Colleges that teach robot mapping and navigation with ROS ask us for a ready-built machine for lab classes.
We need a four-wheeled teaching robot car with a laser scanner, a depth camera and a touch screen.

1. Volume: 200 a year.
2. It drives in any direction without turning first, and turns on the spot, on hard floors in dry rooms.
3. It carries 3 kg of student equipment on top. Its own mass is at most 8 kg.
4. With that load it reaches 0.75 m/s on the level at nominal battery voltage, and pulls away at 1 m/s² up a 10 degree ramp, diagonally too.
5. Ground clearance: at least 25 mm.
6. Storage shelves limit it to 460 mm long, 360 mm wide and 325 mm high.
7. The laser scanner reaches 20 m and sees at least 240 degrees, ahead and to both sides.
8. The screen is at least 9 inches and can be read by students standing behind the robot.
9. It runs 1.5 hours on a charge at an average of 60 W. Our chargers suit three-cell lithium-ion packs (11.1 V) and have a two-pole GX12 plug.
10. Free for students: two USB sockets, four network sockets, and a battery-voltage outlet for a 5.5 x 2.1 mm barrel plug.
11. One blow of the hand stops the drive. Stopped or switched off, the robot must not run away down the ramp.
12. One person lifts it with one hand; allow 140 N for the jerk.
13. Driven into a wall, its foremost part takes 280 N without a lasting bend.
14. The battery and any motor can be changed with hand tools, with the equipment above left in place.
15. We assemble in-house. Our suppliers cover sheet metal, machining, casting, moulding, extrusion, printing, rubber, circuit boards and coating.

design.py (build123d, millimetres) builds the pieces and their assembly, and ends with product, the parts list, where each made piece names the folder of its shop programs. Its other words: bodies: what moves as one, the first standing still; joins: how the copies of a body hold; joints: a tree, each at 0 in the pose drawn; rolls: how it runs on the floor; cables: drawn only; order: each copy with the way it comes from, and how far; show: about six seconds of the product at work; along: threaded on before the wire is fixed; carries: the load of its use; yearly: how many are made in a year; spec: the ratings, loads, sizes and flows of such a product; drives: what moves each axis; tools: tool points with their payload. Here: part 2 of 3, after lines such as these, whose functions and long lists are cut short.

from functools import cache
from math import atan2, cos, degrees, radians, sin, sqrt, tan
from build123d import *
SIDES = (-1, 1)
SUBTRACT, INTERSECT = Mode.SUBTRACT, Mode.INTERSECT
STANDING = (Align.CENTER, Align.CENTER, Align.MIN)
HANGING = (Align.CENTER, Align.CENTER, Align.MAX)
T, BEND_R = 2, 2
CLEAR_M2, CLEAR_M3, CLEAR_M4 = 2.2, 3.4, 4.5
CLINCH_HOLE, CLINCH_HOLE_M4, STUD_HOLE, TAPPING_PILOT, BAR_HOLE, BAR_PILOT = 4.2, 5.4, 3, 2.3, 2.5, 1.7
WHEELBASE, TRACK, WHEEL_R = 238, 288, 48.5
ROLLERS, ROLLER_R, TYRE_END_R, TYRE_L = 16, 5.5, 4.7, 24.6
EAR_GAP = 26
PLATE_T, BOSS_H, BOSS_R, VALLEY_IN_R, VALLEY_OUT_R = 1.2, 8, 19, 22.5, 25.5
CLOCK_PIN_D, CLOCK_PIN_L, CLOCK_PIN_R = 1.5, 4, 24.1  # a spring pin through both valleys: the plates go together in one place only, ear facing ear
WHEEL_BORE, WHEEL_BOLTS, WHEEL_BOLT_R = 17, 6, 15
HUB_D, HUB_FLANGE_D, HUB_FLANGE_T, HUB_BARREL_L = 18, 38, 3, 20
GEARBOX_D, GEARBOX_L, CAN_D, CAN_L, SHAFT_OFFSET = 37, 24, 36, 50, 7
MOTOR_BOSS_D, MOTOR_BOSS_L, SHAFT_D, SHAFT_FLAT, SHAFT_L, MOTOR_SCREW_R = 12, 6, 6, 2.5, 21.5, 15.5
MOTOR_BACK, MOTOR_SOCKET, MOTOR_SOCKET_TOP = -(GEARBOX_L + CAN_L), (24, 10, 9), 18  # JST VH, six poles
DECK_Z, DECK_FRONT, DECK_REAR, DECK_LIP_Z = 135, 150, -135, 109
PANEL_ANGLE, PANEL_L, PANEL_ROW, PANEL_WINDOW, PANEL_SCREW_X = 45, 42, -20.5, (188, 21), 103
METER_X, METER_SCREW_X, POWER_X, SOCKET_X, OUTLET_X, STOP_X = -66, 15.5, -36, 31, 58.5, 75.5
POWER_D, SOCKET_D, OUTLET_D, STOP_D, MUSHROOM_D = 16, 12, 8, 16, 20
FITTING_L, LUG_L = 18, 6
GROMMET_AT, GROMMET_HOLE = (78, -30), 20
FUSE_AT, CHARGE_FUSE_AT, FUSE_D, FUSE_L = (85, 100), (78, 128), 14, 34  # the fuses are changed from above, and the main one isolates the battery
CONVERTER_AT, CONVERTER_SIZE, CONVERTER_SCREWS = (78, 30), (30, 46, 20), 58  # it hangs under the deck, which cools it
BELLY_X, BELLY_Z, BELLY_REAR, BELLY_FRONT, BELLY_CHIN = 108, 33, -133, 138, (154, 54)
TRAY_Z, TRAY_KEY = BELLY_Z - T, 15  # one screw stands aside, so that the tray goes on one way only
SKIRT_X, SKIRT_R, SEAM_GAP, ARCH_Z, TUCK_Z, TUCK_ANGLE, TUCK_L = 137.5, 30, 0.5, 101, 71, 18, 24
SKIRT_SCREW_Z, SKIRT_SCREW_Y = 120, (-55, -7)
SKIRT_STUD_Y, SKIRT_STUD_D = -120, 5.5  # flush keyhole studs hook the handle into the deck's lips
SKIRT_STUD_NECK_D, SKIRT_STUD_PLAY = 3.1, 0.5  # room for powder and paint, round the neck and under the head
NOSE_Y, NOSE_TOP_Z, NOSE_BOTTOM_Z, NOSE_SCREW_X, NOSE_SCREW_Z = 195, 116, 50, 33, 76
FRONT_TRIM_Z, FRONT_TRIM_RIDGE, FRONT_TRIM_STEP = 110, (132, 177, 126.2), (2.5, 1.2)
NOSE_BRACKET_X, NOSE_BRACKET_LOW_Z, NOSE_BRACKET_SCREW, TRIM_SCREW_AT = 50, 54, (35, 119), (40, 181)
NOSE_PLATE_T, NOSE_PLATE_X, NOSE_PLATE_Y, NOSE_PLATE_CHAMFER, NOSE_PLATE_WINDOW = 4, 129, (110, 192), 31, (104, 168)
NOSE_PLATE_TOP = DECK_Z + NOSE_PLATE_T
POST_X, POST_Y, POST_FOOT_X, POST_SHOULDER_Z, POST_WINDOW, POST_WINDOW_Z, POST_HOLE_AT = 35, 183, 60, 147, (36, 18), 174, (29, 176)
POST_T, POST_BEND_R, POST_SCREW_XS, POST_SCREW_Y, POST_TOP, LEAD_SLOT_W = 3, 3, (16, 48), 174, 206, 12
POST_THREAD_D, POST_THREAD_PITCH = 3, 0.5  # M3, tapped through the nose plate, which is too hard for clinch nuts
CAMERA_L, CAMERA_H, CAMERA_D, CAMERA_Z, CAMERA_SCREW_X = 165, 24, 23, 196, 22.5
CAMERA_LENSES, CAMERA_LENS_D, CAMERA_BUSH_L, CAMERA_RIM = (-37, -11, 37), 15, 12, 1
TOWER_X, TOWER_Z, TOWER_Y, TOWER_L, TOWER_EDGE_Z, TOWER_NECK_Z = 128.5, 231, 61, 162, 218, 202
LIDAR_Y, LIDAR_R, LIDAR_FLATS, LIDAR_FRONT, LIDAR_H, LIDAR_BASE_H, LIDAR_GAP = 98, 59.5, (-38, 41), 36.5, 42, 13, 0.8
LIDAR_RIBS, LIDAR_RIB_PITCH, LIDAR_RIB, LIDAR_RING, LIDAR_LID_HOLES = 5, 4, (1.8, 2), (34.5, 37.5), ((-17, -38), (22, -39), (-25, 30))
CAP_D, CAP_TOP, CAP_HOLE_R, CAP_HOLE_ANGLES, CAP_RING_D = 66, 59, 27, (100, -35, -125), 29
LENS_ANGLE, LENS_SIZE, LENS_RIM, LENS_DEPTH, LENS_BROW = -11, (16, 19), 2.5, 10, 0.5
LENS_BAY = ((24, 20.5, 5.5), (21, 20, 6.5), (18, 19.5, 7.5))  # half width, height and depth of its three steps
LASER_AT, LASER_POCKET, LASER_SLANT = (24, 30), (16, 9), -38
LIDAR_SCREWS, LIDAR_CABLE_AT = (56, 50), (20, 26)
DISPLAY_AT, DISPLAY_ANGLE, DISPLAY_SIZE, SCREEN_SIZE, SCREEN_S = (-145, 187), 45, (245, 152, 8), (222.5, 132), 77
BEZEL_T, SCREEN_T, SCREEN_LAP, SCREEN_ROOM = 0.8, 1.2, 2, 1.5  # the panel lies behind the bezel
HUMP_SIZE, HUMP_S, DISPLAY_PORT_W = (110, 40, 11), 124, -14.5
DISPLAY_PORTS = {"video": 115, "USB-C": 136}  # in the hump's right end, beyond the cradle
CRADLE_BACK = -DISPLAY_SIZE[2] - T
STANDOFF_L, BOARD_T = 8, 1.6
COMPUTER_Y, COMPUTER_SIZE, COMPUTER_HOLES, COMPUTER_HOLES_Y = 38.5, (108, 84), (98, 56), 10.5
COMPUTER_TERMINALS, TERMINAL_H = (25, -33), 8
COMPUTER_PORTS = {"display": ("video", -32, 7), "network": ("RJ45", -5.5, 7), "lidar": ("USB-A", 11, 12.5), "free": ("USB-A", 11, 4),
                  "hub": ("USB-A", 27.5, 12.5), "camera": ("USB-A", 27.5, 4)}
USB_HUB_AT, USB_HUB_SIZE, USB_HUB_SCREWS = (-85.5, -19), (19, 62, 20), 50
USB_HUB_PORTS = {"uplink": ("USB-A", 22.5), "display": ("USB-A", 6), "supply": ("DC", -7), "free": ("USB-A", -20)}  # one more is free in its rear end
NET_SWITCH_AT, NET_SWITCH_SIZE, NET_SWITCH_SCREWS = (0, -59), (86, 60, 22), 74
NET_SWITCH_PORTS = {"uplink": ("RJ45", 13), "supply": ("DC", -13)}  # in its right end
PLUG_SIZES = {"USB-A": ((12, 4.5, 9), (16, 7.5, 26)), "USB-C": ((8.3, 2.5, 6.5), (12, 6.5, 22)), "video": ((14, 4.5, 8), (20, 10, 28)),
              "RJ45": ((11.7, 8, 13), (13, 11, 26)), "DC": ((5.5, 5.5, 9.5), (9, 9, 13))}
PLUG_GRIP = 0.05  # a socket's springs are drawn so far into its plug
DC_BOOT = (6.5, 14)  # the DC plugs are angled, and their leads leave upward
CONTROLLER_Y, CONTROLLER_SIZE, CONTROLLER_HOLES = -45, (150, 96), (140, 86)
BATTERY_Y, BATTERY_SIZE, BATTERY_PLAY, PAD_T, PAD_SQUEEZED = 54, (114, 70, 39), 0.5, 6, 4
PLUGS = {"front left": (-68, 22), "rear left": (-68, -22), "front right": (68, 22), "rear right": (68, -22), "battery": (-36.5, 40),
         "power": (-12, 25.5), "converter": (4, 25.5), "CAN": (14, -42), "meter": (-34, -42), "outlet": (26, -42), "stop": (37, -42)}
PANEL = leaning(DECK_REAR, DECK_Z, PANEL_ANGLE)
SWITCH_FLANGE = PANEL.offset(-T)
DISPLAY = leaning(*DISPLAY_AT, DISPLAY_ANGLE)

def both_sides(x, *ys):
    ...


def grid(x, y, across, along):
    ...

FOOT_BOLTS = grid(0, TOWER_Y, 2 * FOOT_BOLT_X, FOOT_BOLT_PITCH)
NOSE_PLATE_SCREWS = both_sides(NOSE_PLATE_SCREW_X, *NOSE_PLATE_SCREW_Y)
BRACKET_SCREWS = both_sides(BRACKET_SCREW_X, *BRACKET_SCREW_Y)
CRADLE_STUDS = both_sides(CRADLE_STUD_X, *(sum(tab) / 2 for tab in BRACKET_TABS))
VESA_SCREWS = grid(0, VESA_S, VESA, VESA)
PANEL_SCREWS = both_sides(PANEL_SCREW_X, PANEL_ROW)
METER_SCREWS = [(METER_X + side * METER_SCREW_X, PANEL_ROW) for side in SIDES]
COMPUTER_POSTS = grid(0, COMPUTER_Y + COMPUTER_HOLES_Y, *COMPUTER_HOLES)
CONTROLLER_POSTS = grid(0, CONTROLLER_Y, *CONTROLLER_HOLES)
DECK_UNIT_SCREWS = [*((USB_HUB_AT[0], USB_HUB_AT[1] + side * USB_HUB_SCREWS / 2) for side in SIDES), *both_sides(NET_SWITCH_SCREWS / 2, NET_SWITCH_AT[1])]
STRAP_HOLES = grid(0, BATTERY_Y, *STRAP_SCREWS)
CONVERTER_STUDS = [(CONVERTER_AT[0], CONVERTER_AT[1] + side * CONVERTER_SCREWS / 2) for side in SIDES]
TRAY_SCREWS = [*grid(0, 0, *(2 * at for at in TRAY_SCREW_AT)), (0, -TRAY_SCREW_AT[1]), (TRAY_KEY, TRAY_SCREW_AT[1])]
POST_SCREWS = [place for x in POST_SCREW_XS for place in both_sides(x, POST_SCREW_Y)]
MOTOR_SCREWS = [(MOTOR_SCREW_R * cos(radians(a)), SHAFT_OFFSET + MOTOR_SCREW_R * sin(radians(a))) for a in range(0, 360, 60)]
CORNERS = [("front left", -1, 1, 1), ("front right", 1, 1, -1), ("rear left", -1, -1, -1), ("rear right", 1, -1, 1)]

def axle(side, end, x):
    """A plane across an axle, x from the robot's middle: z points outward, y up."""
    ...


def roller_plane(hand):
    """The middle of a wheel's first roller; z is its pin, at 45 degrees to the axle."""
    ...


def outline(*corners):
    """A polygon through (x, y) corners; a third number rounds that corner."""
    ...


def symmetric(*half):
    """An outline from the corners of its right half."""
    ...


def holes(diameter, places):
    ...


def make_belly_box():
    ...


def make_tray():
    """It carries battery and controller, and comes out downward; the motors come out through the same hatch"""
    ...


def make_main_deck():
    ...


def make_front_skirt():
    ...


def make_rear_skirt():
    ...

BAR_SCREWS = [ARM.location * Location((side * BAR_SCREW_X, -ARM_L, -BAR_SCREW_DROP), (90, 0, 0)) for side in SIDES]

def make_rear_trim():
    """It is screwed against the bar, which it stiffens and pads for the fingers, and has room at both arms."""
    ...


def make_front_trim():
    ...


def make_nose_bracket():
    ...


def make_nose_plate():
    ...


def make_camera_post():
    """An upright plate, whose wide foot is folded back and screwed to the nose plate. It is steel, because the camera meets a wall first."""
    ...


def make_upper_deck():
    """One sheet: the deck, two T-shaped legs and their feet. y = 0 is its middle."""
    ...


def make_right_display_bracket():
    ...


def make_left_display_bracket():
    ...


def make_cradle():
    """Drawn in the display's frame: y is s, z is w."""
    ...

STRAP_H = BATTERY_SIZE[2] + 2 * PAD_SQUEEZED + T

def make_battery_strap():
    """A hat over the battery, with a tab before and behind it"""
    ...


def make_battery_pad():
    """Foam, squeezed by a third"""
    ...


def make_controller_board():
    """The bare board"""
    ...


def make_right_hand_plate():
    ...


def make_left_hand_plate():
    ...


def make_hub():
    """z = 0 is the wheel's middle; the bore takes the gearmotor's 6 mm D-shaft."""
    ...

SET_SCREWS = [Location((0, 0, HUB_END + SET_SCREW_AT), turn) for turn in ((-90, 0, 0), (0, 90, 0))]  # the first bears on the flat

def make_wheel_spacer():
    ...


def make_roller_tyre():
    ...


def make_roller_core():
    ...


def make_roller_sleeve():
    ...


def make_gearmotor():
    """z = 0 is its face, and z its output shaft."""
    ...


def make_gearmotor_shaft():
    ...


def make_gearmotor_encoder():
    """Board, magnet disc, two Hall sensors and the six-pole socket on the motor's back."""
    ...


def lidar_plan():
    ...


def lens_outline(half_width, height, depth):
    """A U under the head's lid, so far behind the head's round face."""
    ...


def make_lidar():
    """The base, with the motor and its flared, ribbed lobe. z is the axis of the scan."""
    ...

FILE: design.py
def make_lidar_head():
    """It turns on the base, and carries laser, lens and cap."""
    left, underside, (rib_w, rib_h) = LIDAR_FLATS[0], LIDAR_BASE_H + LIDAR_GAP, LIDAR_RIB
    with BuildPart() as head:
        extrude(Plane.XY.offset(LIDAR_H) * lidar_plan(), underside - LIDAR_H)
        with Locations((0, 0, underside)):
            Cylinder(14.97, LIDAR_GAP + 9.9, align=HANGING)
        # The lens's bay steps down to its seat
        for step in (*LENS_BAY, (*LENS_SIZE, LENS_DEPTH)):
            extrude(lens_outline(*step), LENS_DEPTH + 1, mode=SUBTRACT)
        # The lid: a brow over the lens, ribs and a ring round the cap, and its screw holes
        extrude(Plane.XY.offset(LIDAR_H) * lidar_plan(), -LENS_BROW)
        with BuildSketch(Plane.XY.offset(LIDAR_H)):
            for k in range(LIDAR_RIBS):
                Circle(LIDAR_R - k * LIDAR_RIB_PITCH)
                Circle(LIDAR_R - k * LIDAR_RIB_PITCH - rib_w, mode=SUBTRACT)
            Circle(LIDAR_RING[1])
            Circle(LIDAR_RING[0], mode=SUBTRACT)
            add(lidar_plan(), mode=INTERSECT)
        extrude(amount=rib_h)
        extrude(Plane.XY.offset(LIDAR_H + rib_h) * holes(4, LIDAR_LID_HOLES), -7, mode=SUBTRACT)
        # The laser's slanting pocket, with the barrel in it
        with BuildSketch(Plane.XZ.offset(LIDAR_R - 18)):
            with Locations(LASER_AT):
                SlotOverall(*LASER_POCKET, rotation=LASER_SLANT)
        extrude(amount=18, mode=SUBTRACT)
        extrude(Plane.XZ.offset(LIDAR_R - 18) * (holes(6, [LASER_AT]) - holes(3.5, [LASER_AT])), 7)
        # A scoop in each rear corner; the left flat has a latch window, and an arch over the lobe
        for x in LIDAR_FLATS:
            with Locations((x, -sqrt(LIDAR_R ** 2 - x ** 2), LIDAR_H + rib_h)):
                Cone(1, 4.5, 11, align=HANGING, mode=SUBTRACT)
        extrude(Plane.YZ.offset(left) * outline((-34, 36), (-40, 36), (-41.5, 24), (-39.5, 31), (-34, 31)), 3, mode=SUBTRACT)
        extrude(Plane.YZ.offset(left) * outline((18, underside), (-4, 17.5), (-26, 17.5), (-40, underside)), 4, mode=SUBTRACT)
    return head.part


def make_lidar_window():
    """The receiver's lens: a flat rim, and a bulge inside it."""
    (half_width, height), face = LENS_SIZE, LENS_BAY[-1][2] - 0.5
    with BuildPart() as window:
        extrude(lens_outline(half_width, height, LENS_DEPTH), LENS_DEPTH - face)
        loft([lens_outline(half_width - LENS_RIM - narrower, height - LENS_RIM - narrower, face - bulge) for narrower, bulge in ((0, 0), (3, 1.6), (8, 2.6))])
        split(bisect_by=Plane.XY.offset(LIDAR_H - LENS_BROW), keep=Keep.BOTTOM)
    return window.part


def make_lidar_rotor():
    """The cap of the turning head."""
    with BuildPart() as rotor:
        with Locations((0, 0, CAP_TOP)):
            Cylinder(CAP_D / 2, CAP_TOP - LIDAR_H, align=HANGING)
            fillet(rotor.edges().sort_by(Axis.Z)[-1], 1)
            for angle in CAP_HOLE_ANGLES:
                with PolarLocations(CAP_HOLE_R, 1, start_angle=angle):
                    Hole(2.5, 4)
        with BuildSketch(Plane.XY.offset(CAP_TOP)):
            Circle(CAP_RING_D / 2)
            Circle(CAP_RING_D / 2 - 0.5, mode=SUBTRACT)
        extrude(amount=-0.4, mode=SUBTRACT)
    return rotor.part


def make_camera():
    """y = 0 is its back."""
    with BuildPart() as camera:
        with BuildSketch(Plane.XZ):
            SlotOverall(CAMERA_L, CAMERA_H)
        extrude(amount=-CAMERA_D)
        fillet(camera.edges().group_by(Axis.Y)[0], 1.5)
        with BuildSketch(Plane.XZ.offset(-CAMERA_D)):
            SlotOverall(CAMERA_L - 4, CAMERA_H - 8)
        extrude(amount=CAMERA_RIM + 1, mode=SUBTRACT)  # the rim stands before the glass
        with Locations((0, CAMERA_D + 10, CAMERA_H / 2)):
            Cylinder(17, 6, mode=SUBTRACT)  # scoop in the top edge
        extrude(Plane.XZ * holes(3, both_sides(CAMERA_SCREW_X, 0)), -7, mode=SUBTRACT)
        extrude(Plane.XZ * holes(8, [(0, 0)]), CAMERA_BUSH_L, taper=5)  # the lead's bush
    return camera.part


def make_camera_glass():
    face = Plane.XZ.offset(CAMERA_RIM - CAMERA_D)
    with BuildPart() as glass:
        with BuildSketch(face):
            SlotOverall(CAMERA_L - 4, CAMERA_H - 8)
        extrude(amount=1)
        with BuildSketch(face):
            add(holes(CAMERA_LENS_D - 1, [(x, 0) for x in CAMERA_LENSES]))
            add(holes(3, [(22, -4), (22, 4), *both_sides(58, 0)]))
        extrude(amount=0.5, mode=SUBTRACT)
    return glass.part


def plug_section(kind, width, height):
    with BuildSketch() as section:
        if kind == "DC":
            Circle(width / 2)
        else:
            RectangleRounded(width, height, height / 8)
    return section.sketch


def make_plug(kind):
    """z = 0 is the socket's mouth, and z points out of it. The socket's springs grip the nose; the RJ45's latch is left off"""
    nose, body = PLUG_SIZES[kind]
    with BuildPart() as plug:
        extrude(plug_section(kind, *nose[:2]), -nose[2])
        chamfer(plug.edges().group_by(Axis.Z)[0], 0.2)
        extrude(plug_section(kind, *body[:2]), body[2])
        if kind == "DC":
            extrude(Plane.XZ * holes(DC_BOOT[0], [(0, body[2] / 2)]), -DC_BOOT[1])
    return plug.part


def sockets(unit_sockets):
    """The hollows of a unit's sockets."""
    with BuildPart() as hollows:
        for kind, mouth in unit_sockets.values():
            width, height, depth = PLUG_SIZES[kind][0]
            extrude(mouth * plug_section(kind, width - PLUG_GRIP, height - PLUG_GRIP), -depth - 0.5)
    return hollows.part


def facing_right(x, y, z):
    return Plane(origin=(x, y, z), x_dir=(0, 1, 0), z_dir=(1, 0, 0)).location


# Each unit's sockets in its own frame: kind and mouth
DISPLAY_SOCKETS = {kind: (kind, facing_right(HUMP_SIZE[0] / 2, s, DISPLAY_PORT_W)) for kind, s in DISPLAY_PORTS.items()}
COMPUTER_SOCKETS = {name: (kind, facing_right(COMPUTER_SIZE[0] / 2, y, BOARD_T + z)) for name, (kind, y, z) in COMPUTER_PORTS.items()}
USB_HUB_SOCKETS = {**{name: (kind, Location((x, -USB_HUB_SIZE[0] / 2, USB_HUB_SIZE[2] / 2 + 3), (90, 0, 0))) for name, (kind, x) in USB_HUB_PORTS.items()},
                   "rear": ("USB-A", Rot(0, 0, 180) * facing_right(USB_HUB_SIZE[1] / 2, 0, 17))}
NET_SWITCH_SOCKETS = {name: (kind, facing_right(NET_SWITCH_SIZE[0] / 2, y, NET_SWITCH_SIZE[2] / 2 + 2)) for name, (kind, y) in NET_SWITCH_PORTS.items()}


def make_display():
    width, height, depth = DISPLAY_SIZE
    with BuildPart() as display:
        Box(width, height, depth, align=(Align.CENTER, Align.MIN, Align.MAX))
        fillet(display.edges().filter_by(Axis.X).group_by(Axis.Z)[0], BEND_R + 0.2)
        with Locations((0, HUMP_S, -depth)):
            Box(*HUMP_SIZE, align=HANGING)
        with Locations((0, SCREEN_S)):
            Box(*SCREEN_SIZE, BEZEL_T, align=HANGING, mode=SUBTRACT)
        with Locations((0, SCREEN_S, -BEZEL_T)):
            Box(*(size + 2 * (SCREEN_LAP + SCREEN_ROOM) for size in SCREEN_SIZE), SCREEN_T + 0.4, align=HANGING, mode=SUBTRACT)
        add(sockets(DISPLAY_SOCKETS), mode=SUBTRACT)
        extrude(Plane.XY.offset(-depth) * holes(4, VESA_SCREWS), 5.5, mode=SUBTRACT)
    return display.part


def make_screen():
    with BuildPart() as screen:
        with Locations((0, SCREEN_S, -BEZEL_T)):
            Box(*(size + 2 * SCREEN_LAP for size in SCREEN_SIZE), SCREEN_T, align=HANGING)
    return screen.part


def make_computer():
    """z = 0 is the underside of its board."""
    with BuildPart() as computer:
        with BuildSketch():
            Rectangle(*COMPUTER_SIZE)
            add(holes(3.2, grid(0, COMPUTER_HOLES_Y, *COMPUTER_HOLES)), mode=SUBTRACT)
        extrude(amount=BOARD_T)
        with Locations((0, 15, BOARD_T)):
            Box(82, 49, 4, align=STANDING)  # processor module
        with Locations((0, 21, BOARD_T + 4)):
            Box(68, 35, 27, align=STANDING)  # heat sink under its shroud
        with Locations((0, 21, BOARD_T + 31)):
            Cylinder(15.5, 8, align=HANGING, mode=SUBTRACT)  # fan
            Cylinder(6, 8, align=HANGING)
            with PolarLocations(10, 7):
                Box(10, 1, 7, align=HANGING, rotation=(0, 0, 25))
        with BuildSketch(Plane.XZ.offset(-3.5)):
            with Locations((0, BOARD_T + 14)):
                with GridLocations(4, 0, 7, 1):
                    Rectangle(2.2, 14)  # the air leaves forward between the fins
        extrude(amount=-36, mode=SUBTRACT)
        with Locations(*((COMPUTER_SIZE[0] / 2, y, BOARD_T) for y in sorted({y for _, y, _ in COMPUTER_PORTS.values()}))):
            Box(16, 15.5, 16, align=(Align.MAX, Align.CENTER, Align.MIN))
        add(sockets(COMPUTER_SOCKETS), mode=SUBTRACT)
        with Locations((*COMPUTER_TERMINALS, BOARD_T)):
            Box(20, 8, TERMINAL_H, align=STANDING)  # supply and CAN
    return computer.part


def deck_unit(size, arch, unit_sockets, screws):
    """A small case on two feet; x runs along it."""
    length, depth, height = size
    with BuildPart() as unit:
        with BuildSketch():
            RectangleRounded(length, depth, 3)
        extrude(amount=height)
        chamfer(unit.edges().group_by(Axis.Z)[-1], 0.6)
        extrude(Plane.XZ * symmetric((arch / 2 + 3, 0), (arch / 2, 3)), depth, both=True, mode=SUBTRACT)
        add(sockets(unit_sockets), mode=SUBTRACT)
        extrude(holes(3, both_sides(screws / 2, 0)), 6, mode=SUBTRACT)
    return unit.part


def make_usb_hub():
    depth, length, height = USB_HUB_SIZE
    return deck_unit((length, depth, height), 33, USB_HUB_SOCKETS, USB_HUB_SCREWS)


def make_network_switch():
    _, depth, height = NET_SWITCH_SIZE
    with BuildPart() as switch:
        add(deck_unit(NET_SWITCH_SIZE, 56, NET_SWITCH_SOCKETS, NET_SWITCH_SCREWS))
        with Locations((0, -depth / 2, height / 2 + 2)):
            with GridLocations(14.5, 0, 5, 1):
                Box(12, 20, 9, mode=SUBTRACT)
    return switch.part


def make_battery():
    with BuildPart() as battery:
        Box(*BATTERY_SIZE, align=STANDING)
        fillet(battery.edges(), 4)
    return battery.part


def make_converter():
    width, length, height = CONVERTER_SIZE
    with BuildPart() as converter:
        Box(*CONVERTER_SIZE, align=STANDING)
        with Locations((0, 0, height)):
            with GridLocations(4, 0, 7, 1):
                Box(2, length, 4, align=HANGING, mode=SUBTRACT)
        with BuildSketch():
            SlotCenterToCenter(CONVERTER_SCREWS, 10, rotation=90)
            add(holes(CLEAR_M3, [(0, side * CONVERTER_SCREWS / 2) for side in SIDES]), mode=SUBTRACT)
        extrude(amount=T)
    return converter.part


def panel_fitting(thread_d, body_l, *steps):
    """A round fitting on the panel's face z = 0; steps are the (diameter, height) of its head. Two lugs stand behind it."""
    with BuildPart() as fitting:
        for diameter, height in steps:
            Cylinder(diameter / 2, height, align=STANDING)
        chamfer(fitting.edges().filter_by(GeomType.CIRCLE).group_by(Axis.Z)[-1], 0.5)
        Cylinder(thread_d / 2, body_l, align=HANGING)
        with Locations(*((side * thread_d / 4, 0, -body_l) for side in SIDES)):
            Box(0.6, 2.8, LUG_L, align=HANGING)
    return fitting.part


def make_power_button():
    with BuildPart() as button:
        add(panel_fitting(POWER_D, FITTING_L, (18, 3.5)))
        with BuildSketch(Plane.XY.offset(3.5)):
            Circle(6.5)
            Circle(6.1, mode=SUBTRACT)
        extrude(amount=-1, mode=SUBTRACT)
    return button.part


def make_charging_socket():
    with BuildPart() as socket:
        add(panel_fitting(SOCKET_D, FITTING_L, (17, 2.5), (12, 7)))
        with BuildSketch(Plane.XY.offset(7)):
            Circle(4.6)
            add(holes(1.2, both_sides(2, 0)), mode=SUBTRACT)
        extrude(amount=-5, mode=SUBTRACT)
    return socket.part


def make_outlet_jack():
    """For a 5.5 x 2.1 barrel plug."""
    with BuildPart() as jack:
        add(panel_fitting(OUTLET_D, FITTING_L, (10.5, 4), (8, 5.5)))
        with BuildSketch(Plane.XY.offset(5.5)):
            Circle(2.8)
            Circle(1, mode=SUBTRACT)
        extrude(amount=-9.5, mode=SUBTRACT)
    return jack.part


def make_stop_button():
    """A red mushroom that is struck with the hand, and twisted free."""
    with BuildPart() as button:
        add(panel_fitting(STOP_D, FITTING_L, (18, 6), (12, 11)))
        with BuildSketch(Plane.XZ):
            with BuildLine():
                rim = Polyline((0, 19), (0, 10), (MUSHROOM_D / 2, 10), (MUSHROOM_D / 2, 15))
                RadiusArc(rim @ 0, rim @ 1, 15)
            make_face()
        revolve(axis=Axis.Z)
    return button.part


def make_fuse_holder():
    """Its cap unscrews with the fuse."""
    return panel_fitting(FUSE_D, FUSE_L, (18, 3), (14, 13))


def make_voltmeter():
    with BuildPart() as meter:
        extrude(symmetric((11.5, -6), (METER_SCREW_X + 3, 0, 2.5), (11.5, 6)), 5)
        Box(23, 11, 7, align=STANDING)
        extrude(holes(CLEAR_M2, both_sides(METER_SCREW_X, 0)), 5, mode=SUBTRACT)
    return meter.part


def make_grommet():
    """Quick-fit: a flange above and a cone below. z = 0 is the middle of the sheet."""
    groove = GROMMET_HOLE / 2
    flange, barb, bore = groove + 2.5, groove + 1, groove - 2.5
    with BuildPart() as grommet:
        profile = outline((bore, -5), (groove - 1, -5), (barb, -T / 2), (groove, -T / 2), (groove, T / 2), (flange, T / 2), (flange, 3, 1), (bore, 3))
        revolve(Plane.XZ * profile, Axis.Z)
    return grommet.part


# ---------------------------------------------------------------- standard parts

def screw(d, length, head_d, head_h, key, domed=False):
    with BuildPart() as part:
        head = ((head_d / 2, 0.15 * head_h), (0.4 * head_d, 0.7 * head_h), (key * 0.62, head_h)) if domed else ((head_d / 2, head_h),)
        revolve(Plane.XZ * outline((0, -length), (d / 2, -length), (d / 2, 0), (head_d / 2, 0), *head, (0, head_h)), Axis.Z)
        with BuildSketch(Plane.XY.offset(head_h)):
            RegularPolygon(key / 2, 6, major_radius=False)
        extrude(amount=-0.55 * head_h, mode=SUBTRACT)
    return part.part


def nut(d, flats, height, collar_top=0):
    with BuildPart() as part:
        with BuildSketch():
            RegularPolygon(flats / 2, 6, major_radius=False)
        extrude(amount=height)
        if collar_top:
            Cylinder(0.47 * flats, collar_top, align=STANDING)
        Hole(d / 2)
    return part.part


def pin(d, bottom, top, bore=0):
    with BuildPart() as part:
        with Locations((0, 0, bottom)):
            Cylinder(d / 2, top - bottom, align=STANDING)
        if bore:
            Hole(bore / 2)
    return part.part


def clinch_nut(d, hole, body_d, height):
    with BuildPart() as part:
        Cylinder(body_d / 2, height, align=STANDING)
        Cylinder(hole / 2, 0.9, align=HANGING)
        Hole(d / 2)
    return part.part


def make_skirt_stud():
    """z = 0 is the skirt's outside. Its neck slides into the slot in the deck's lip, and its head holds behind it."""
    with BuildPart() as stud:
        Cylinder(SKIRT_STUD_D / 2, T, align=STANDING)
        Cylinder(SKIRT_STUD_NECK_D / 2, 2 * T + 1, align=STANDING)
        with Locations((0, 0, 2 * T + SKIRT_STUD_PLAY)):
            Cylinder(2.5, 1.3, align=STANDING)
    return stud.part


# ---------------------------------------------------------------- places

def on(plane, places, flip=False):
    """Places on a plane, with z along its normal, or against it."""
    return [plane.location * Location((x, y, 0), (180 * flip, 0, 0)) for x, y in places]


def level(z, places, flip=False):
    return on(Plane.XY.offset(z), places, flip)


def forward(y, places, flip=False):
    """(x, z) places on a wall across the robot, with z pointing forward, or back."""
    return on(Plane.XZ.offset(-y), places, not flip)


def outward(x, ys, flip=False):
    """Places on both sides at the height of the skirts' screws, with z pointing outward, or in."""
    return [Location((side * x, y, SKIRT_SCREW_Z), (0, 90 * side * (-1 if flip else 1), 0)) for y in ys for side in SIDES]


WHEELS = [axle(side, end, TRACK / 2).location for _, side, end, _ in CORNERS]
MOTORS = [axle(side, end, BELLY_X - T).location for _, side, end, _ in CORNERS]
ROLLER_PLACES = [wheel * Rot(0, 0, 360 * k / ROLLERS) * roller_plane(hand).location for wheel, (*_, hand) in zip(WHEELS, CORNERS) for k in range(ROLLERS)]
WHEEL_BOLT_PLACES = [wheel * Rot(0, 0, 360 * k / WHEEL_BOLTS) * Pos(WHEEL_BOLT_R, 0) for wheel in WHEELS for k in range(WHEEL_BOLTS)]
FITTINGS = on(SWITCH_FLANGE, [(x, PANEL_ROW) for x in (POWER_X, SOCKET_X, STOP_X, OUTLET_X)])
FUSE_HOLDERS = level(DECK_Z, [FUSE_AT, CHARGE_FUSE_AT])
TURNED, BACK_TO_BACK = Rot(180, 0, 0), Rot(0, 180, 0)
EAR_FACE = EAR_GAP / 2 + PLATE_T
LIDAR_AT, CAMERA_AT = Pos(0, LIDAR_Y, TOWER_Z), Pos(0, POST_Y, CAMERA_Z)
COMPUTER_Z, CONTROLLER_Z = DECK_Z - T + STANDOFF_L, TRAY_Z + STANDOFF_L
COMPUTER_AT, USB_HUB_PLACE, NET_SWITCH_PLACE = Pos(0, COMPUTER_Y, COMPUTER_Z), Location((*USB_HUB_AT, DECK_Z), (0, 0, 90)), Pos(*NET_SWITCH_AT, DECK_Z)
# The sockets that have a plug in them, by unit and name: kind and mouth
PLUGGED = {(unit, name): (kind, at * mouth)
           for unit, at, unit_sockets in (("Computer", COMPUTER_AT, COMPUTER_SOCKETS), ("USB hub", USB_HUB_PLACE, USB_HUB_SOCKETS),
                                          ("Network switch", NET_SWITCH_PLACE, NET_SWITCH_SOCKETS), ("Display", DISPLAY.location, DISPLAY_SOCKETS))
           for name, (kind, mouth) in unit_sockets.items() if name not in ("free", "rear")}


def plugged(kind):
    """The socket and the mouth of each plug of that kind."""
    return [(socket, mouth) for socket, (its_kind, mouth) in PLUGGED.items() if its_kind == kind]


if __name__ == "__main__":
    gearmotor, shaft, encoder = make_gearmotor(), make_gearmotor_shaft(), make_gearmotor_encoder()
    plates = {1: make_right_hand_plate(), -1: make_left_hand_plate()}
    hub, spacer, tyre, core, sleeve = make_hub(), make_wheel_spacer(), make_roller_tyre(), make_roller_core(), make_roller_sleeve()

    pad, grommet, fuse_holder, skirt_stud = make_battery_pad(), make_grommet(), make_fuse_holder(), make_skirt_stud()
    plugs = {kind: make_plug(kind) for kind in PLUG_SIZES}
    m3_clinch, m4_clinch, clock_pin = clinch_nut(3, CLINCH_HOLE, 6.3, 1.5), clinch_nut(4, CLINCH_HOLE_M4, 7.9, 2), pin(CLOCK_PIN_D, -CLOCK_PIN_L / 2, CLOCK_PIN_L / 2, 0.9)
    standoff, stud, set_screw = pin(CLINCH_HOLE, 0, STANDOFF_L, 3), pin(3, 0, 10), pin(4, -6, 0)
    m2x35, m2x12, m3x25 = screw(2, 35, 3.8, 2, 1.5), screw(2, 12, 3.8, 2, 1.5), screw(3, 25, 5.5, 3, 2.5)
    m3x5, m3x6, m3x8, m3x10 = (screw(3, length, 5.7, 1.65, 2, domed=True) for length in (5, 6, 8, 10))
    m4x6, m4x10 = (screw(4, length, 7.6, 2.2, 2.5, domed=True) for length in (6, 10))
    tapping, small_tapping = screw(2.9, 9.5, 5.5, 2.4, 2, domed=True), screw(2.2, 6.5, 4.2, 1.8, 1.5, domed=True)
    m2_nut, m3_nut, fuse_nut = nut(2, 4, 1.6, 2.2), nut(3, 5.5, 2.4, 4), nut(FUSE_D, 17, 3)
    assembly = Compound(children=[
        Location() * make_belly_box(),  # Belly box-1
        Pos(0, 0, TRAY_Z) * make_tray(),  # Tray-1
        Location() * make_main_deck(),  # Main deck-1
        Location() * make_front_skirt(),  # Front skirt-1
        Location() * make_rear_skirt(),  # Rear skirt-1
        Location() * make_front_trim(),  # Front trim-1
        Location() * make_rear_trim(),  # Rear trim-1
        Location() * make_nose_bracket(),  # Nose bracket-1
        Pos(0, 0, DECK_Z) * make_nose_plate(),  # Nose plate-1
        Location() * make_camera_post(),  # Camera post-1
        Pos(0, TOWER_Y) * make_upper_deck(),  # Upper deck-1
        Location() * make_left_display_bracket(),  # Left display bracket-1
        Location() * make_right_display_bracket(),  # Right display bracket-1
        DISPLAY.location * make_cradle(),  # Cradle-1
        Pos(0, BATTERY_Y, BELLY_Z) * make_battery_strap(),  # Battery strap-1
        *[Pos(0, BATTERY_Y, z) * pad for z in (BELLY_Z, BELLY_Z + STRAP_H - T - PAD_T)],  # Battery pad
        Pos(0, CONTROLLER_Y, CONTROLLER_Z) * make_controller_board(),  # Controller board-1
        *[at * turn * plates[1] for at, corner in zip(WHEELS, CORNERS) if corner[3] > 0 for turn in (BACK_TO_BACK, Location())],  # Right-hand plate
        *[at * turn * plates[-1] for at, corner in zip(WHEELS, CORNERS) if corner[3] < 0 for turn in (BACK_TO_BACK, Location())],  # Left-hand plate
        *[at * hub for at in WHEELS],  # Hub
        *[at * spacer for at in WHEELS],  # Wheel spacer
        *[at * Pos(0, CLOCK_PIN_R) * clock_pin for at in WHEELS],  # Clocking pin
        *[at * tyre for at in ROLLER_PLACES],  # Roller tyre
        *[at * core for at in ROLLER_PLACES],  # Roller core
        *[at * sleeve for at in ROLLER_PLACES],  # Roller sleeve
        *[at * TURNED * Pos(0, 0, EAR_FACE) * m2x35 for at in ROLLER_PLACES],  # Roller screw
        *[at * Pos(0, 0, EAR_FACE) * m2_nut for at in ROLLER_PLACES],  # Roller nut
        *[at * TURNED * Pos(0, 0, BOSS_H + HUB_FLANGE_T) * m3x25 for at in WHEEL_BOLT_PLACES],  # Wheel bolt
        *[at * Pos(0, 0, BOSS_H) * m3_nut for at in WHEEL_BOLT_PLACES],  # Wheel nut
        *[at * way * Pos(0, 0, tip + 6) * set_screw for at in WHEELS for way, tip in zip(SET_SCREWS, (SHAFT_FLAT, SHAFT_D / 2 - 0.01))],  # Set screw
        *[at * gearmotor for at in MOTORS],  # Gearmotor
        *[at * shaft for at in MOTORS],  # Gearmotor shaft
        *[at * Pos(0, SHAFT_OFFSET, MOTOR_BACK) * encoder for at in MOTORS],  # Gearmotor encoder
        *[at * Pos(x, y, T) * m3x5 for at in MOTORS for x, y in MOTOR_SCREWS],  # Motor screw
        LIDAR_AT * make_lidar(),  # Lidar-1
        LIDAR_AT * make_lidar_window(),  # Lidar window-1
        LIDAR_AT * make_lidar_head(),  # Lidar head-1
        LIDAR_AT * make_lidar_rotor(),  # Lidar rotor-1
        CAMERA_AT * make_camera(),  # Camera-1
        CAMERA_AT * make_camera_glass(),  # Camera glass-1
        DISPLAY.location * make_display(),  # Display-1
        DISPLAY.location * make_screen(),  # Screen-1
        COMPUTER_AT * make_computer(),  # Computer-1
        USB_HUB_PLACE * make_usb_hub(),  # USB hub-1
        NET_SWITCH_PLACE * make_network_switch(),  # Network switch-1
        *[at * plugs["USB-A"] for _, at in plugged("USB-A")],  # USB-A plug
        *[at * plugs["USB-C"] for _, at in plugged("USB-C")],  # USB-C plug
        *[at * plugs["video"] for _, at in plugged("video")],  # HDMI plug
        *[at * plugs["RJ45"] for _, at in plugged("RJ45")],  # RJ45 plug
        *[at * plugs["DC"] for _, at in plugged("DC")],  # DC plug
        Pos(0, BATTERY_Y, BELLY_Z + PAD_SQUEEZED) * make_battery(),  # Battery-1
        Pos(*CONVERTER_AT, DECK_Z - T) * TURNED * make_converter(),  # Converter-1
        FUSE_HOLDERS[0] * fuse_holder,  # Fuse holder-1
        FUSE_HOLDERS[1] * fuse_holder,  # Charge fuse holder-1
        FUSE_HOLDERS[0] * TURNED * Pos(0, 0, T) * fuse_nut,  # Fuse holder nut-1
        FUSE_HOLDERS[1] * TURNED * Pos(0, 0, T) * fuse_nut,  # Charge fuse holder nut-1
        FITTINGS[0] * make_power_button(),  # Power button-1
        FITTINGS[1] * make_charging_socket(),  # Charging socket-1
        FITTINGS[2] * make_stop_button(),  # Stop button-1
        FITTINGS[3] * make_outlet_jack(),  # Outlet jack-1
        FITTINGS[0] * TURNED * Pos(0, 0, T) * nut(POWER_D, 19, 3),  # Power button nut-1
        FITTINGS[1] * TURNED * Pos(0, 0, T) * nut(SOCKET_D, 15, 3),  # Charging socket nut-1
        FITTINGS[2] * TURNED * Pos(0, 0, T) * Rot(0, 0, 30) * nut(STOP_D, 19, 3),  # Stop button nut-1
        FITTINGS[3] * TURNED * Pos(0, 0, T) * nut(OUTLET_D, 11, 3),  # Outlet jack nut-1
        SWITCH_FLANGE.location * Pos(METER_X, PANEL_ROW) * make_voltmeter(),  # Voltmeter-1
        Pos(*GROMMET_AT, DECK_Z - T / 2) * grommet,  # Grommet-1
        Pos(*LIDAR_CABLE_AT, TOWER_Z - T / 2) * grommet,  # Grommet-2
        *[at * m2x12 for at in on(SWITCH_FLANGE.offset(5), METER_SCREWS)],  # Meter screw
        *[at * m2_nut for at in on(SWITCH_FLANGE.offset(-T), METER_SCREWS, True)],  # Meter nut
        *[at * m3_clinch for at in on(SWITCH_FLANGE.offset(-T), PANEL_SCREWS, True) + level(DECK_Z - 2 * T, NOSE_PLATE_SCREWS, True)
          + forward(BELLY_CHIN[0] - T, both_sides(*NOSE_BRACKET_SCREW), True) + level(BELLY_Z + T, TRAY_SCREWS)],  # Belly clinch nut
        *[at * m3_clinch for at in outward(SKIRT_X - 2 * T, SKIRT_SCREW_Y, True)],  # Deck clinch nut
        *[at * m3_clinch for at in level(DECK_Z + T, BRACKET_SCREWS)],  # Bracket clinch nut
        *[at * m3_clinch for at in forward(NOSE_Y - 2 * T, both_sides(NOSE_SCREW_X, NOSE_SCREW_Z), True)],  # Nose clinch nut
        *[at * m3_clinch for at in level(BELLY_Z + T, STRAP_HOLES)],  # Strap clinch nut
        *[at * standoff for at in level(TRAY_Z, CONTROLLER_POSTS)],  # Controller standoff
        *[at * standoff for at in level(DECK_Z - T, COMPUTER_POSTS)],  # Computer standoff
        *[at * stud for at in on(DISPLAY.offset(CRADLE_BACK + T), CRADLE_STUDS, True)],  # Cradle stud
        *[at * stud for at in level(DECK_Z, CONVERTER_STUDS, True)],  # Converter stud
        *[at * skirt_stud for at in outward(SKIRT_X, [SKIRT_STUD_Y], True)],  # Skirt stud
        *[at * m3_nut for at in on(DISPLAY.offset(CRADLE_BACK - T), CRADLE_STUDS, True)],  # Cradle nut
        *[at * m3_nut for at in level(DECK_Z - 2 * T, CONVERTER_STUDS, True)],  # Converter nut
        *[at * m3x6 for at in level(CONTROLLER_Z + BOARD_T, CONTROLLER_POSTS)],  # Controller screw
        *[at * m3x6 for at in level(COMPUTER_Z + BOARD_T, COMPUTER_POSTS)],  # Computer screw
        *[at * m3x6 for at in level(DECK_Z - T, DECK_UNIT_SCREWS, True)],  # Deck unit screw
        *[at * m3x6 for at in level(TOWER_Z - T, grid(0, LIDAR_Y, *LIDAR_SCREWS), True)],  # Lidar screw
        *[at * m3x8 for at in forward(POST_Y - POST_T, both_sides(CAMERA_SCREW_X, CAMERA_Z), True)],  # Camera screw
        *[at * m3x8 for at in level(TRAY_Z, STRAP_HOLES, True)],  # Strap screw
        *[at * m3x8 for at in level(TRAY_Z, TRAY_SCREWS, True)],  # Tray screw
        *[at * m3x8 for at in on(PANEL, PANEL_SCREWS)],  # Panel screw
        *[at * m3x8 for at in forward(BELLY_CHIN[0] + T, both_sides(*NOSE_BRACKET_SCREW))],  # Nose bracket screw
        *[at * m3x8 for at in level(NOSE_PLATE_TOP + POST_T, POST_SCREWS)],  # Post screw
        *[at * m3x8 for at in level(DECK_Z - T, BRACKET_SCREWS, True)],  # Bracket screw
        *[at * m3x8 for at in outward(SKIRT_X, SKIRT_SCREW_Y) + forward(NOSE_Y, both_sides(NOSE_SCREW_X, NOSE_SCREW_Z))],  # Skirt screw
        *[at * m3x10 for at in level(NOSE_PLATE_TOP, NOSE_PLATE_SCREWS)],  # Nose plate screw
        *[at * m4x6 for at in on(DISPLAY.offset(CRADLE_BACK), VESA_SCREWS, True)],  # Display screw
        *[at * m4x10 for at in level(DECK_Z - 2 * T, FOOT_BOLTS, True)],  # Foot bolt
        *[at * m4_clinch for at in level(DECK_Z + T, FOOT_BOLTS)],  # Foot nut
        *[at * tapping for at in level(FRONT_TRIM_Z - T, both_sides(*TRIM_SCREW_AT), True)],  # Trim screw
        *[at * small_tapping for at in BAR_SCREWS],  # Bar screw
    ])

# ---------------------------------------------------------------- the product

SHEET, BLACK, SILVER, BLUE = "aluminium 5052-H32", "#1c1c1e paint", "#d9dadc paint", "#1e82f0 paint"
NOSE_PLATE_SHEET, POST_SHEET = "aluminium 7075-T6", "mild steel S235"  # the flat nose plate twists and springs back when the camera is knocked
GEARMOTOR = "DC motor 37 mm, 545 can, 12 V 10 W, geared 56:1 to 205 rpm, 7 A and 2.6 N m at stall, output shaft in two ball bearings, with 11-line Hall encoder"
LIDAR = "360 degree lidar, 5 V 2.5 W, 25 m, 10 Hz, with brushless motor"
CAMERA = "structured-light depth camera, USB 5 V 2 W"
MONITOR = "10.1 inch touch display with HDMI input, touch and supply by USB-C, 5 V 4 W"
PLUG_NAMES = {"USB-A": "USB-A plug", "USB-C": "USB-C plug", "video": "HDMI plug", "RJ45": "RJ45 plug", "DC": "DC plug"}


def made(name, material, finish):
    return {name: {"folder": name.lower().replace(" ", "_").replace("-", "_"), "material": material, "finish": finish}}


def standard(kind, finish, *names):
    return {name: {"bought": kind, "finish": finish} for name in names}


def unit(name, kind, finish, material, grams, threads=()):
    return {name: {"bought": kind, "finish": finish, "material": material, "grams": grams, **({"threads": list(threads)} if threads else {})}}


def thread(d, pitch, start, way, male=False):
    return {"male": male, "d": d, "pitch": pitch, "from": list(start), "to": list(Vector(start) + Vector(way))}


def panel_unit(name, kind, d, pitch, grams, nut_grams, finish="chrome", material="stainless steel 304"):
    return {**unit(name, kind, finish, material, grams, [thread(d, pitch, (0, 0, 0), (0, 0, -12), True)]),
            **unit(name + " nut", kind, "chrome", "brass C360", nut_grams, [thread(d, pitch, (0, 0, 0), (0, 0, 3))])}


def copies(name, count, first=1):
    return [f"{name}-{k}" for k in range(first, first + count)]


def way(location, local=(0, 0, 1)):
    plane = Plane(location)
    return list(plane.from_local_coords(local) - plane.origin)


def put(names, direction=None, travel=30):
    names = [names] if isinstance(names, str) else names
    return {"put": names, **({"from": list(direction), "travel": travel} if direction else {})}


def lead_in(names, *moves):
    """Copies whose way in has corners; the moves run from their place outward."""
    return {"put": [names] if isinstance(names, str) else names, "path": [list(move) for move in moves]}


def group(name, steps, direction, travel):
    return [{"group": name, "steps": steps}, put("@" + name, direction, travel)]


def each_side(name, direction, first=1):
    """A left and a right copy, which come from outside (1) or from inside (-1)."""
    return [put(f"{name}-{first + k}", (side * direction, 0, 0), 15) for k, side in enumerate(SIDES)]


def wheel_plates(index):
    """A wheel's inner and outer plate."""
    hand = CORNERS[index][3]
    return copies("Right-hand plate" if hand > 0 else "Left-hand plate", 2, 1 + 2 * sum(corner[3] == hand for corner in CORNERS[:index]))


def wheel_copies(name, count, index):
    return copies(name, count, 1 + count * index)


def wheel_steps(index):
    n, out, (inner, outer) = index + 1, Vector(way(WHEELS[index])), wheel_plates(index)
    steps = [put(f"Hub-{n}"), put(inner, out), put(f"Wheel spacer-{n}", out), put(outer, out), put(f"Clocking pin-{n}", out, 15),
             put(wheel_copies("Wheel bolt", WHEEL_BOLTS, index), -out, 50)]
    for k in range(ROLLERS * index + 1, ROLLERS * n + 1):
        pin_way = Vector(way(ROLLER_PLACES[k - 1]))
        roller = [put(f"Roller core-{k}"), put(f"Roller tyre-{k}", pin_way), put(f"Roller sleeve-{k}", pin_way)]
        steps += [*group(f"roller {k}", roller, (ROLLER_PLACES[k - 1].position - WHEELS[index].position).normalized(), 20),
                  put(f"Roller screw-{k}", -pin_way, 40), put(f"Roller nut-{k}", pin_way, 12)]
    steps.append(put(wheel_copies("Wheel nut", WHEEL_BOLTS, index), out, 15))  # last, when the rollers have squared the plates
    return [*group(f"wheel {n}", steps, out, 50),
            *(put(name, way(WHEELS[index] * place), 12) for name, place in zip(wheel_copies("Set screw", 2, index), SET_SCREWS))]


def motor_steps(index):
    n, out = index + 1, Vector(way(MOTORS[index]))
    return [lead_in([f"Gearmotor-{n}", f"Gearmotor shaft-{n}", f"Gearmotor encoder-{n}"], out * -25, (0, 0, 20), (0, -40 * CORNERS[index][2], 0), (0, 0, 100)),
            put(wheel_copies("Motor screw", len(MOTOR_SCREWS), index), out, 15)]


def cable(d, finish, *corners):
    """A cable on the chassis: straight runs, and bends of four diameters' radius."""
    points = [Vector(c) for c in corners]
    ways = [(b - a).normalized() for a, b in zip(points, points[1:])]
    through = [(points[0], ways[0])]
    for corner, before, after in zip(points[1:], ways, ways[1:]):
        back = 4 * d * tan(radians(before.get_angle(after)) / 2)
        through += [(corner - before * back, before), (corner + after * back, after)]
    return {"d": d, "finish": finish, "through": [["chassis", list(point), list(heading)] for point, heading in (*through, (points[-1], ways[-1]))]}


def rise(x, y, z, top):
    """The two corners of a lead that leaves a terminal upward."""
    return [(x, y, z), (x, y, top)]


def onto_plug(name, top, aside=0):
    x, y = PLUGS[name]
    return rise(x + aside, CONTROLLER_Y + y, CONTROLLER_Z + BOARD_T, top)[::-1]


def behind_panel(x, top, depth=FITTING_L + LUG_L):
    """From a lug behind the panel up over the rear motors' leads."""
    return [*(SWITCH_FLANGE.from_local_coords((x, PANEL_ROW, -w)) for w in (depth, depth + 9)), (x, -104, top)]


def into_battery(x):
    face = BATTERY_Y - BATTERY_SIZE[1] / 2
    return [(x, face - 14, BATTERY_LEAD_Z), (x, face, BATTERY_LEAD_Z)]


def from_converter(end, aside, reach):
    x, y = CONVERTER_AT[0] + aside, CONVERTER_AT[1] + end * CONVERTER_SIZE[1] / 2
    return [(x, y, CONVERTER_LEAD_Z), (x, y + end * reach, CONVERTER_LEAD_Z)]


def five_volts(aside, top):
    """From the converter up through the deck's grommet."""
    return [*from_converter(-1, aside, CONVERTER_AT[1] - CONVERTER_SIZE[1] / 2 - GROMMET_AT[1]), (GROMMET_AT[0] + aside, GROMMET_AT[1], top)]


def onto_computer(aside, top):
    x, y = COMPUTER_TERMINALS
    return rise(x + aside, COMPUTER_Y + y, COMPUTER_Z + BOARD_T + TERMINAL_H, top)[::-1]


def from_fuse(at, lug, low):
    return rise(at[0] + lug * FUSE_D / 4, at[1], DECK_Z - FUSE_L - LUG_L, low)


def from_plug(unit, name, reach):
    """The end of a plug's body, and the corner so far beyond it."""
    kind, mouth = PLUGGED[unit, name]
    return [(mouth * Pos(0, 0, PLUG_SIZES[kind][1][2] + beyond)).position for beyond in (0, reach)]


def into_plug(unit, name, reach):
    return from_plug(unit, name, reach)[::-1]


def onto_supply(unit, top):
    kind, mouth = PLUGGED[unit, "supply"]
    return rise(*(mouth * Pos(0, DC_BOOT[1], PLUG_SIZES[kind][1][2] / 2)).position, top)[::-1]


def climbing(corners, top):
    """A lead's corners, and one more straight above the last."""
    return [*corners, (corners[-1].X, corners[-1].Y, top)]


UP, DOWN, AHEAD, BACK = (0, 0, 1), (0, 0, -1), (0, 1, 0), (0, -1, 0)
OFF_PANEL, OFF_SCREEN = PANEL.z_dir, DISPLAY.z_dir
OUT_OF_BELLY = ((0, 40, 0), (0, 0, 100))
ROLLER_NUMBERS = range(1, len(ROLLER_PLACES) + 1)

RED, SHEATH = "red plastic", "black rubber"
POLES = ((1, RED), (-1, SHEATH))
CONVERTER_LEAD_Z, BATTERY_LEAD_Z, LIDAR_LEAD_Z = 118, 66, TOWER_Z + 7
FUSE_RUN_Z, MOTOR_RUN_Z, PANEL_RUN_Z, CHARGE_RUN_Z, DECK_RUN_Z = 83, 99, 110, 125, 186
MOTOR_LEAD_X = BELLY_X - T + MOTOR_BACK - 2 - MOTOR_SOCKET[2] / 2
PLUG_COPIES = [(f"{PLUG_NAMES[kind]}-{k}", socket, mouth) for kind in PLUG_SIZES for k, (socket, mouth) in enumerate(plugged(kind), 1)]
SENSOR_SOCKETS = [("Computer", "lidar"), ("Computer", "camera")]
LAST_PLUGGED = [*SENSOR_SOCKETS, *(("Display", name) for name in DISPLAY_PORTS)]
ROUND_THE_LEG = ((38, 0, 0), (0, 0, 35), (0, -60, 0), (80, 0, 0))  # from the computer's sockets out behind the upper deck's right leg

product = {
    "name": "ROS education robot car with mecanum wheels",
    "yearly": 200,
    "pieces": {
        **{name: piece for title in ("Belly box", "Tray", "Main deck", "Nose bracket", "Upper deck", "Left display bracket",
                                     "Right display bracket", "Cradle", "Battery strap") for name, piece in made(title, SHEET, BLACK).items()},
        "Nose plate": {**made("Nose plate", NOSE_PLATE_SHEET, BLACK)["Nose plate"],
                       "threads": [thread(POST_THREAD_D, POST_THREAD_PITCH, (x, y, NOSE_PLATE_T), (0, 0, -NOSE_PLATE_T)) for x, y in POST_SCREWS]},
        **made("Camera post", POST_SHEET, BLACK),
        **made("Front skirt", SHEET, SILVER), **made("Rear skirt", SHEET, SILVER),
        **made("Front trim", "PA12", BLUE), **made("Rear trim", "PA12", BLUE),
        **made("Battery pad", "foam", "black foam"), **made("Controller board", "FR4", "green"),
        **made("Right-hand plate", SHEET, "aluminium"), **made("Left-hand plate", SHEET, "aluminium"),
        "Hub": {**made("Hub", "aluminium 6061-T6", "aluminium")["Hub"],
                "threads": [thread(4, 0.7, (place * Pos(0, 0, HUB_D / 2)).position, way(place, (0, 0, (SHAFT_D - HUB_D) / 2))) for place in SET_SCREWS]},
        **made("Wheel spacer", "aluminium 6061-T6", "aluminium"), **made("Roller tyre", "rubber NR", "black rubber"),
        **made("Roller core", "brass C360", "brass"), **made("Roller sleeve", "stainless steel 304", "stainless steel"),
        **unit("Gearmotor", GEARMOTOR, "zinc steel", "steel DC01", 295, [thread(3, 0.5, (x, y, 0), (0, 0, -4)) for x, y in MOTOR_SCREWS]),
        **unit("Gearmotor shaft", GEARMOTOR, "steel", "steel C45", 7), **unit("Gearmotor encoder", GEARMOTOR, "#1d6b3a plastic", "FR4", 8),
        **unit("Lidar", LIDAR, "#1c1c1e plastic", "ABS", 170, [thread(3, 0.5, (x, y, 0), (0, 0, 6)) for x, y in grid(0, 0, *LIDAR_SCREWS)]),
        **unit("Lidar head", LIDAR, "#1c1c1e plastic", "ABS", 120),
        **unit("Lidar window", LIDAR, "#0c1626 plastic", "PC", 5), **unit("Lidar rotor", LIDAR, "#707074 plastic", "ABS", 60),
        **unit("Camera", CAMERA, "#a4a4a6 paint", "aluminium 6063-T6", 170, [thread(3, 0.5, (x, 0, 0), (0, 6, 0)) for x, _ in both_sides(CAMERA_SCREW_X, 0)]),
        **unit("Camera glass", CAMERA, "#101014 plastic", "PC", 4),
        **unit("Display", MONITOR, "#262628 plastic", "ABS", 370, [thread(4, 0.7, (x, s, -DISPLAY_SIZE[2]), (0, 0, 5.5)) for x, s in VESA_SCREWS]),
        **unit("Screen", MONITOR, "#c4303a plastic", "glass", 90),
        **unit("Computer", "single-board computer, 8-core ARM with CAN, Wi-Fi, Bluetooth and their antenna, 4 USB ports, 5 V 15 W, with heat sink and fan", "#1a1a1c plastic", "FR4", 180),
        **unit("USB hub", "USB hub, 3 ports and an uplink, with its own 5 V 2 A inlet", "#3a3a3c paint", "aluminium 6063-T6", 35, [thread(3, 0.5, (x, 0, 0), (0, 0, 5.5)) for x, _ in both_sides(USB_HUB_SCREWS / 2, 0)]),
        **unit("Network switch", "Ethernet switch, 5 ports and an uplink, 5 V 2 W", "#2c2c2e plastic", "ABS", 80,
               [thread(3, 0.5, (x, 0, 0), (0, 0, 5.5)) for x, _ in both_sides(NET_SWITCH_SCREWS / 2, 0)]),
        **unit("Battery", "lithium-ion battery pack 3S4P 11.1 V 9.8 Ah, 20 A, with protection board and thermistor", "#2458b8 plastic", "PVC", 600),
        **unit("Converter", "DC-DC converter 12 V to 5 V 8 A, potted", "aluminium", "aluminium A380", 55),
        **panel_unit("Fuse holder", "panel fuse holder with 15 A fuse 6.3 x 32, with nut", FUSE_D, 1, 14, 2, "black plastic", "PA6"),
        **panel_unit("Charge fuse holder", "panel fuse holder with 5 A fuse 6.3 x 32, with nut", FUSE_D, 1, 14, 2, "black plastic", "PA6"),
        **panel_unit("Power button", "latching push switch 16 mm, 24 V 5 A, with nut", POWER_D, 1, 14, 2.8),
        **panel_unit("Charging socket", "charging socket GX12, 2 poles, 5 A, with nut", SOCKET_D, 1, 9, 2),
        **panel_unit("Stop button", "mushroom stop switch 16 mm, latching, normally closed, 24 V 3 A, with nut", STOP_D, 1, 14, 2.8, "#c01828 plastic", "PC"),
        **panel_unit("Outlet jack", "DC panel jack 5.5 x 2.1, 12 V 3 A, with nut", OUTLET_D, 0.75, 5, 1.3),
        **{name: piece for kind, grams in (("USB-A", 5), ("USB-C", 3), ("video", 8), ("RJ45", 4), ("DC", 3))
           for name, piece in unit(PLUG_NAMES[kind], f"{PLUG_NAMES[kind]}, moulded on its lead", "black plastic", "PVC", grams).items()},
        **unit("Voltmeter", "panel voltmeter 23 x 11 with two ears, 4 to 30 V", "#2a2a2c plastic", "ABS", 4),
        **unit("Grommet", "quick-fit rubber grommet for a 20 mm hole in 2 mm sheet", "black rubber", "rubber", 2),
        **standard("ISO4762 M2x35", "blackened steel", "Roller screw"), **standard("ISO4762 M2x12", "blackened steel", "Meter screw"),
        **standard("ISO10511 M2", "blackened steel", "Roller nut", "Meter nut"), **standard("ISO4762 M3x25", "steel", "Wheel bolt"),
        **standard("ISO10511 M3", "steel", "Wheel nut", "Cradle nut", "Converter nut"), **standard("ISO4026 M4x6", "blackened steel", "Set screw"),
        **standard("ISO7380 M3x5", "blackened steel", "Motor screw"),
        **standard("ISO7380 M3x6", "blackened steel", "Controller screw", "Computer screw", "Deck unit screw", "Lidar screw"),
        **standard("ISO7380 M3x8", "blackened steel", "Strap screw", "Tray screw", "Panel screw", "Nose bracket screw", "Camera screw", "Bracket screw", "Skirt screw",
                   "Post screw"),
        **standard("ISO7380 M3x10", "blackened steel", "Nose plate screw"), **standard("ISO7380 M4x6", "blackened steel", "Display screw"),
        **standard("ISO7380 M4x10", "blackened steel", "Foot bolt"), **standard("CLINCH M4", "zinc steel", "Foot nut"),
        **standard("TAPPING 2.9x9.5", "blackened steel", "Trim screw"), **standard("TAPPING 2.2x6.5", "zinc steel", "Bar screw"),
        **standard("CLINCH M3", "zinc steel", "Belly clinch nut", "Deck clinch nut", "Nose clinch nut", "Strap clinch nut", "Bracket clinch nut"),
        **standard("STANDOFF M3x8", "zinc steel", "Controller standoff", "Computer standoff"),
        **standard("STUD M3x10", "zinc steel", "Cradle stud", "Converter stud"),
        **unit("Skirt stud", "self-clinching keyhole stud for 2 mm sheet", SILVER, "stainless steel 303", 0.7),
        **unit("Clocking pin", "spring pin ISO 8752 1.5 x 4", "blackened steel", "spring steel", 0.04),
    },
    "bodies": {
        "chassis": ["Belly box-1"],
        **{f"{name} wheel": [f"Gearmotor shaft-{i + 1}", f"Hub-{i + 1}", f"Wheel spacer-{i + 1}", f"Clocking pin-{i + 1}", *wheel_plates(i), *wheel_copies("Set screw", 2, i),
                             *(copy for piece in ("Wheel bolt", "Wheel nut") for copy in wheel_copies(piece, WHEEL_BOLTS, i)),
                             *(copy for piece in ("Roller sleeve", "Roller screw", "Roller nut") for copy in wheel_copies(piece, ROLLERS, i))]
           for i, (name, *_) in enumerate(CORNERS)},
        **{f"roller {k}": [f"Roller core-{k}", f"Roller tyre-{k}"] for k in ROLLER_NUMBERS},
        "lidar rotor": ["Lidar head-1", "Lidar window-1", "Lidar rotor-1"],
    },
    "joins": [
        *([copy, f"{sheet}-1", "press"] for name, count, sheet in (
            ("Belly clinch nut", 14, "Belly box"), ("Controller standoff", 4, "Tray"), ("Deck clinch nut", 4, "Main deck"), ("Computer standoff", 4, "Main deck"),
            ("Nose clinch nut", 2, "Nose bracket"), ("Strap clinch nut", 4, "Battery strap"), ("Cradle stud", 4, "Cradle"),
            ("Skirt stud", 2, "Rear skirt"), ("Converter stud", 2, "Main deck"), ("Foot nut", 4, "Upper deck")) for copy in copies(name, count)),
        *([copy, f"{side} display bracket-1", "press"] for side, first in (("Left", 1), ("Right", 3)) for copy in copies("Bracket clinch nut", 2, first)),
        *([f"Clocking pin-{i + 1}", plate, "press"] for i in range(len(CORNERS)) for plate in wheel_plates(i)),
        *([plug, f"{socket[0]}-1", "press"] for plug, socket, _ in PLUG_COPIES),
        *([f"Roller tyre-{k}", f"Roller core-{k}", "overmould"] for k in ROLLER_NUMBERS),
        ["Battery pad-1", "Tray-1", "glue"], ["Battery pad-2", "Battery strap-1", "glue"],  # self-adhesive foam
        # Set screws, motor screws, post screws and screws in clinch nuts go in with thread locker, and the sleeves with grease; neither is listed
    ],
    "joints": [
        *({"name": name, "type": "hinge", "on": "chassis", "moves": f"{name} wheel", "at": list(at.position), "axis": [-1, 0, 0]} for at, (name, *_) in zip(WHEELS, CORNERS)),
        *({"name": f"roller {k}", "type": "hinge", "on": f"{CORNERS[(k - 1) // ROLLERS][0]} wheel", "moves": f"roller {k}", "at": list(at.position), "axis": way(at)}
          for k, at in zip(ROLLER_NUMBERS, ROLLER_PLACES)),
        {"name": "lidar", "type": "hinge", "on": "chassis", "moves": "lidar rotor", "at": [0, LIDAR_Y, TOWER_Z + LIDAR_BASE_H], "axis": [0, 0, 1]},
    ],
    # With its payload it weighs 10 kg. At 1 m/s2 and 5% rolling drag each wheel gives 0.18 N m on the level and 0.39 on a 10 degree slope; diagonally 0.26 and 0.54.
    # The motor gives 0.38 N m an ampere. Rated is a quarter of stall: 1.9 A, 155 rpm, 6 W in the winding. Peak is the driver's limit of 2.7 A.
    # It runs 1.04 m/s unloaded on 12 V, and 0.88 m/s at 0.18 N m on 11.1 V.
    # On two wheels, at peak torque, a wheel tilts its shaft with 49 N x 38 + 20 N x 48.5 = 2.8 N m: 230 N on the front ball bearing, which bears 440, and 120 MPa in the shaft.
    "drives": [  # the speed is the unloaded motor's, and falls by a third at the peak torque
        *({"joint": name, "by": [f"Gearmotor-{i + 1}", f"Gearmotor shaft-{i + 1}"], "rated": 0.64, "peak": 0.95, "speed": 205 * 6} for i, (name, *_) in enumerate(CORNERS)),
        # Lens and laser sweep all round; the display shades the rear 75 degrees, which are masked
        {"joint": "lidar", "by": ["Lidar-1", "Lidar head-1"], "rated": 0.01, "peak": 0.02, "speed": 3600},
    ],
    "rolls": {"along": [0, 1, 0], "wheels": [[name, *wheel_copies("Roller tyre", ROLLERS, i)] for i, (name, *_) in enumerate(CORNERS)]},
    "tools": [{"on": "Upper deck-1", "at": [0, 10, TOWER_Z], "payload_kg": 3}],
    "carries": [{"on": ["Upper deck-1"], "newtons": 30}],

    # Rails. VBAT: the battery, 11.1 V, through the 15 A fuse to the controller's XT60 plug; the charging socket feeds the pack's protection board through the 5 A fuse.
    #   VSW: VBAT through the controller's 5 A fuse and the power button: 3 A to the converter, and 1 A through a fuse of its own to the outlet jack.
    #   VM: VBAT through a transistor that ramps it up at 2 A and lets braking current back into the pack, 10.8 A at most, with a 15 V suppressor.
    #   3.3 V, 1 A: the controller's step-down converter. 5 V, 8 A: the potted converter, of which computer, USB hub and network switch take 5.1 A, each by 2 x 0.75 mm2.
    # Each motor has a 4 A fuse and a bridge of four MOSFETs on VM, with a gate driver and dead time; the microcontroller reads its current at a shunt in every
    #   PWM period, and holds the peak to 2.7 A and the mean to 1.9 A. Its encoder has two timer inputs on 3.3 V. One cable of 6 x 0.34 mm2 (AWG 22), with a JST VH plug (10 A) at each end, carries both.
    # The stop button, or the power button, switches VM off, and with it the bridges, and drops two relays, which part each motor from its bridge and short it.
    #   That brakes without any supply; on a 10 degree slope it lets the robot creep at 0.04 m/s. The microcontroller watches VM and the stop line.
    # The computer commands and flashes the controller over CAN, and feeds its own fan and, by USB, the camera and the lidar with its motor. The display draws 0.8 A
    #   from the hub. Three USB ports are free, and the robot is commanded by touch or Wi-Fi.
    # Leads to the tray and the deck are 100 mm longer, so that either can be lifted off; that length and the plugs in the belly aren't drawn
    "cables": [
        *(cable(6.2, SHEATH, *rise(side * MOTOR_LEAD_X, end * WHEELBASE / 2, WHEEL_R + SHAFT_OFFSET + MOTOR_SOCKET_TOP, MOTOR_RUN_Z), *onto_plug(name, MOTOR_RUN_Z))
          for name, side, end, _ in CORNERS),
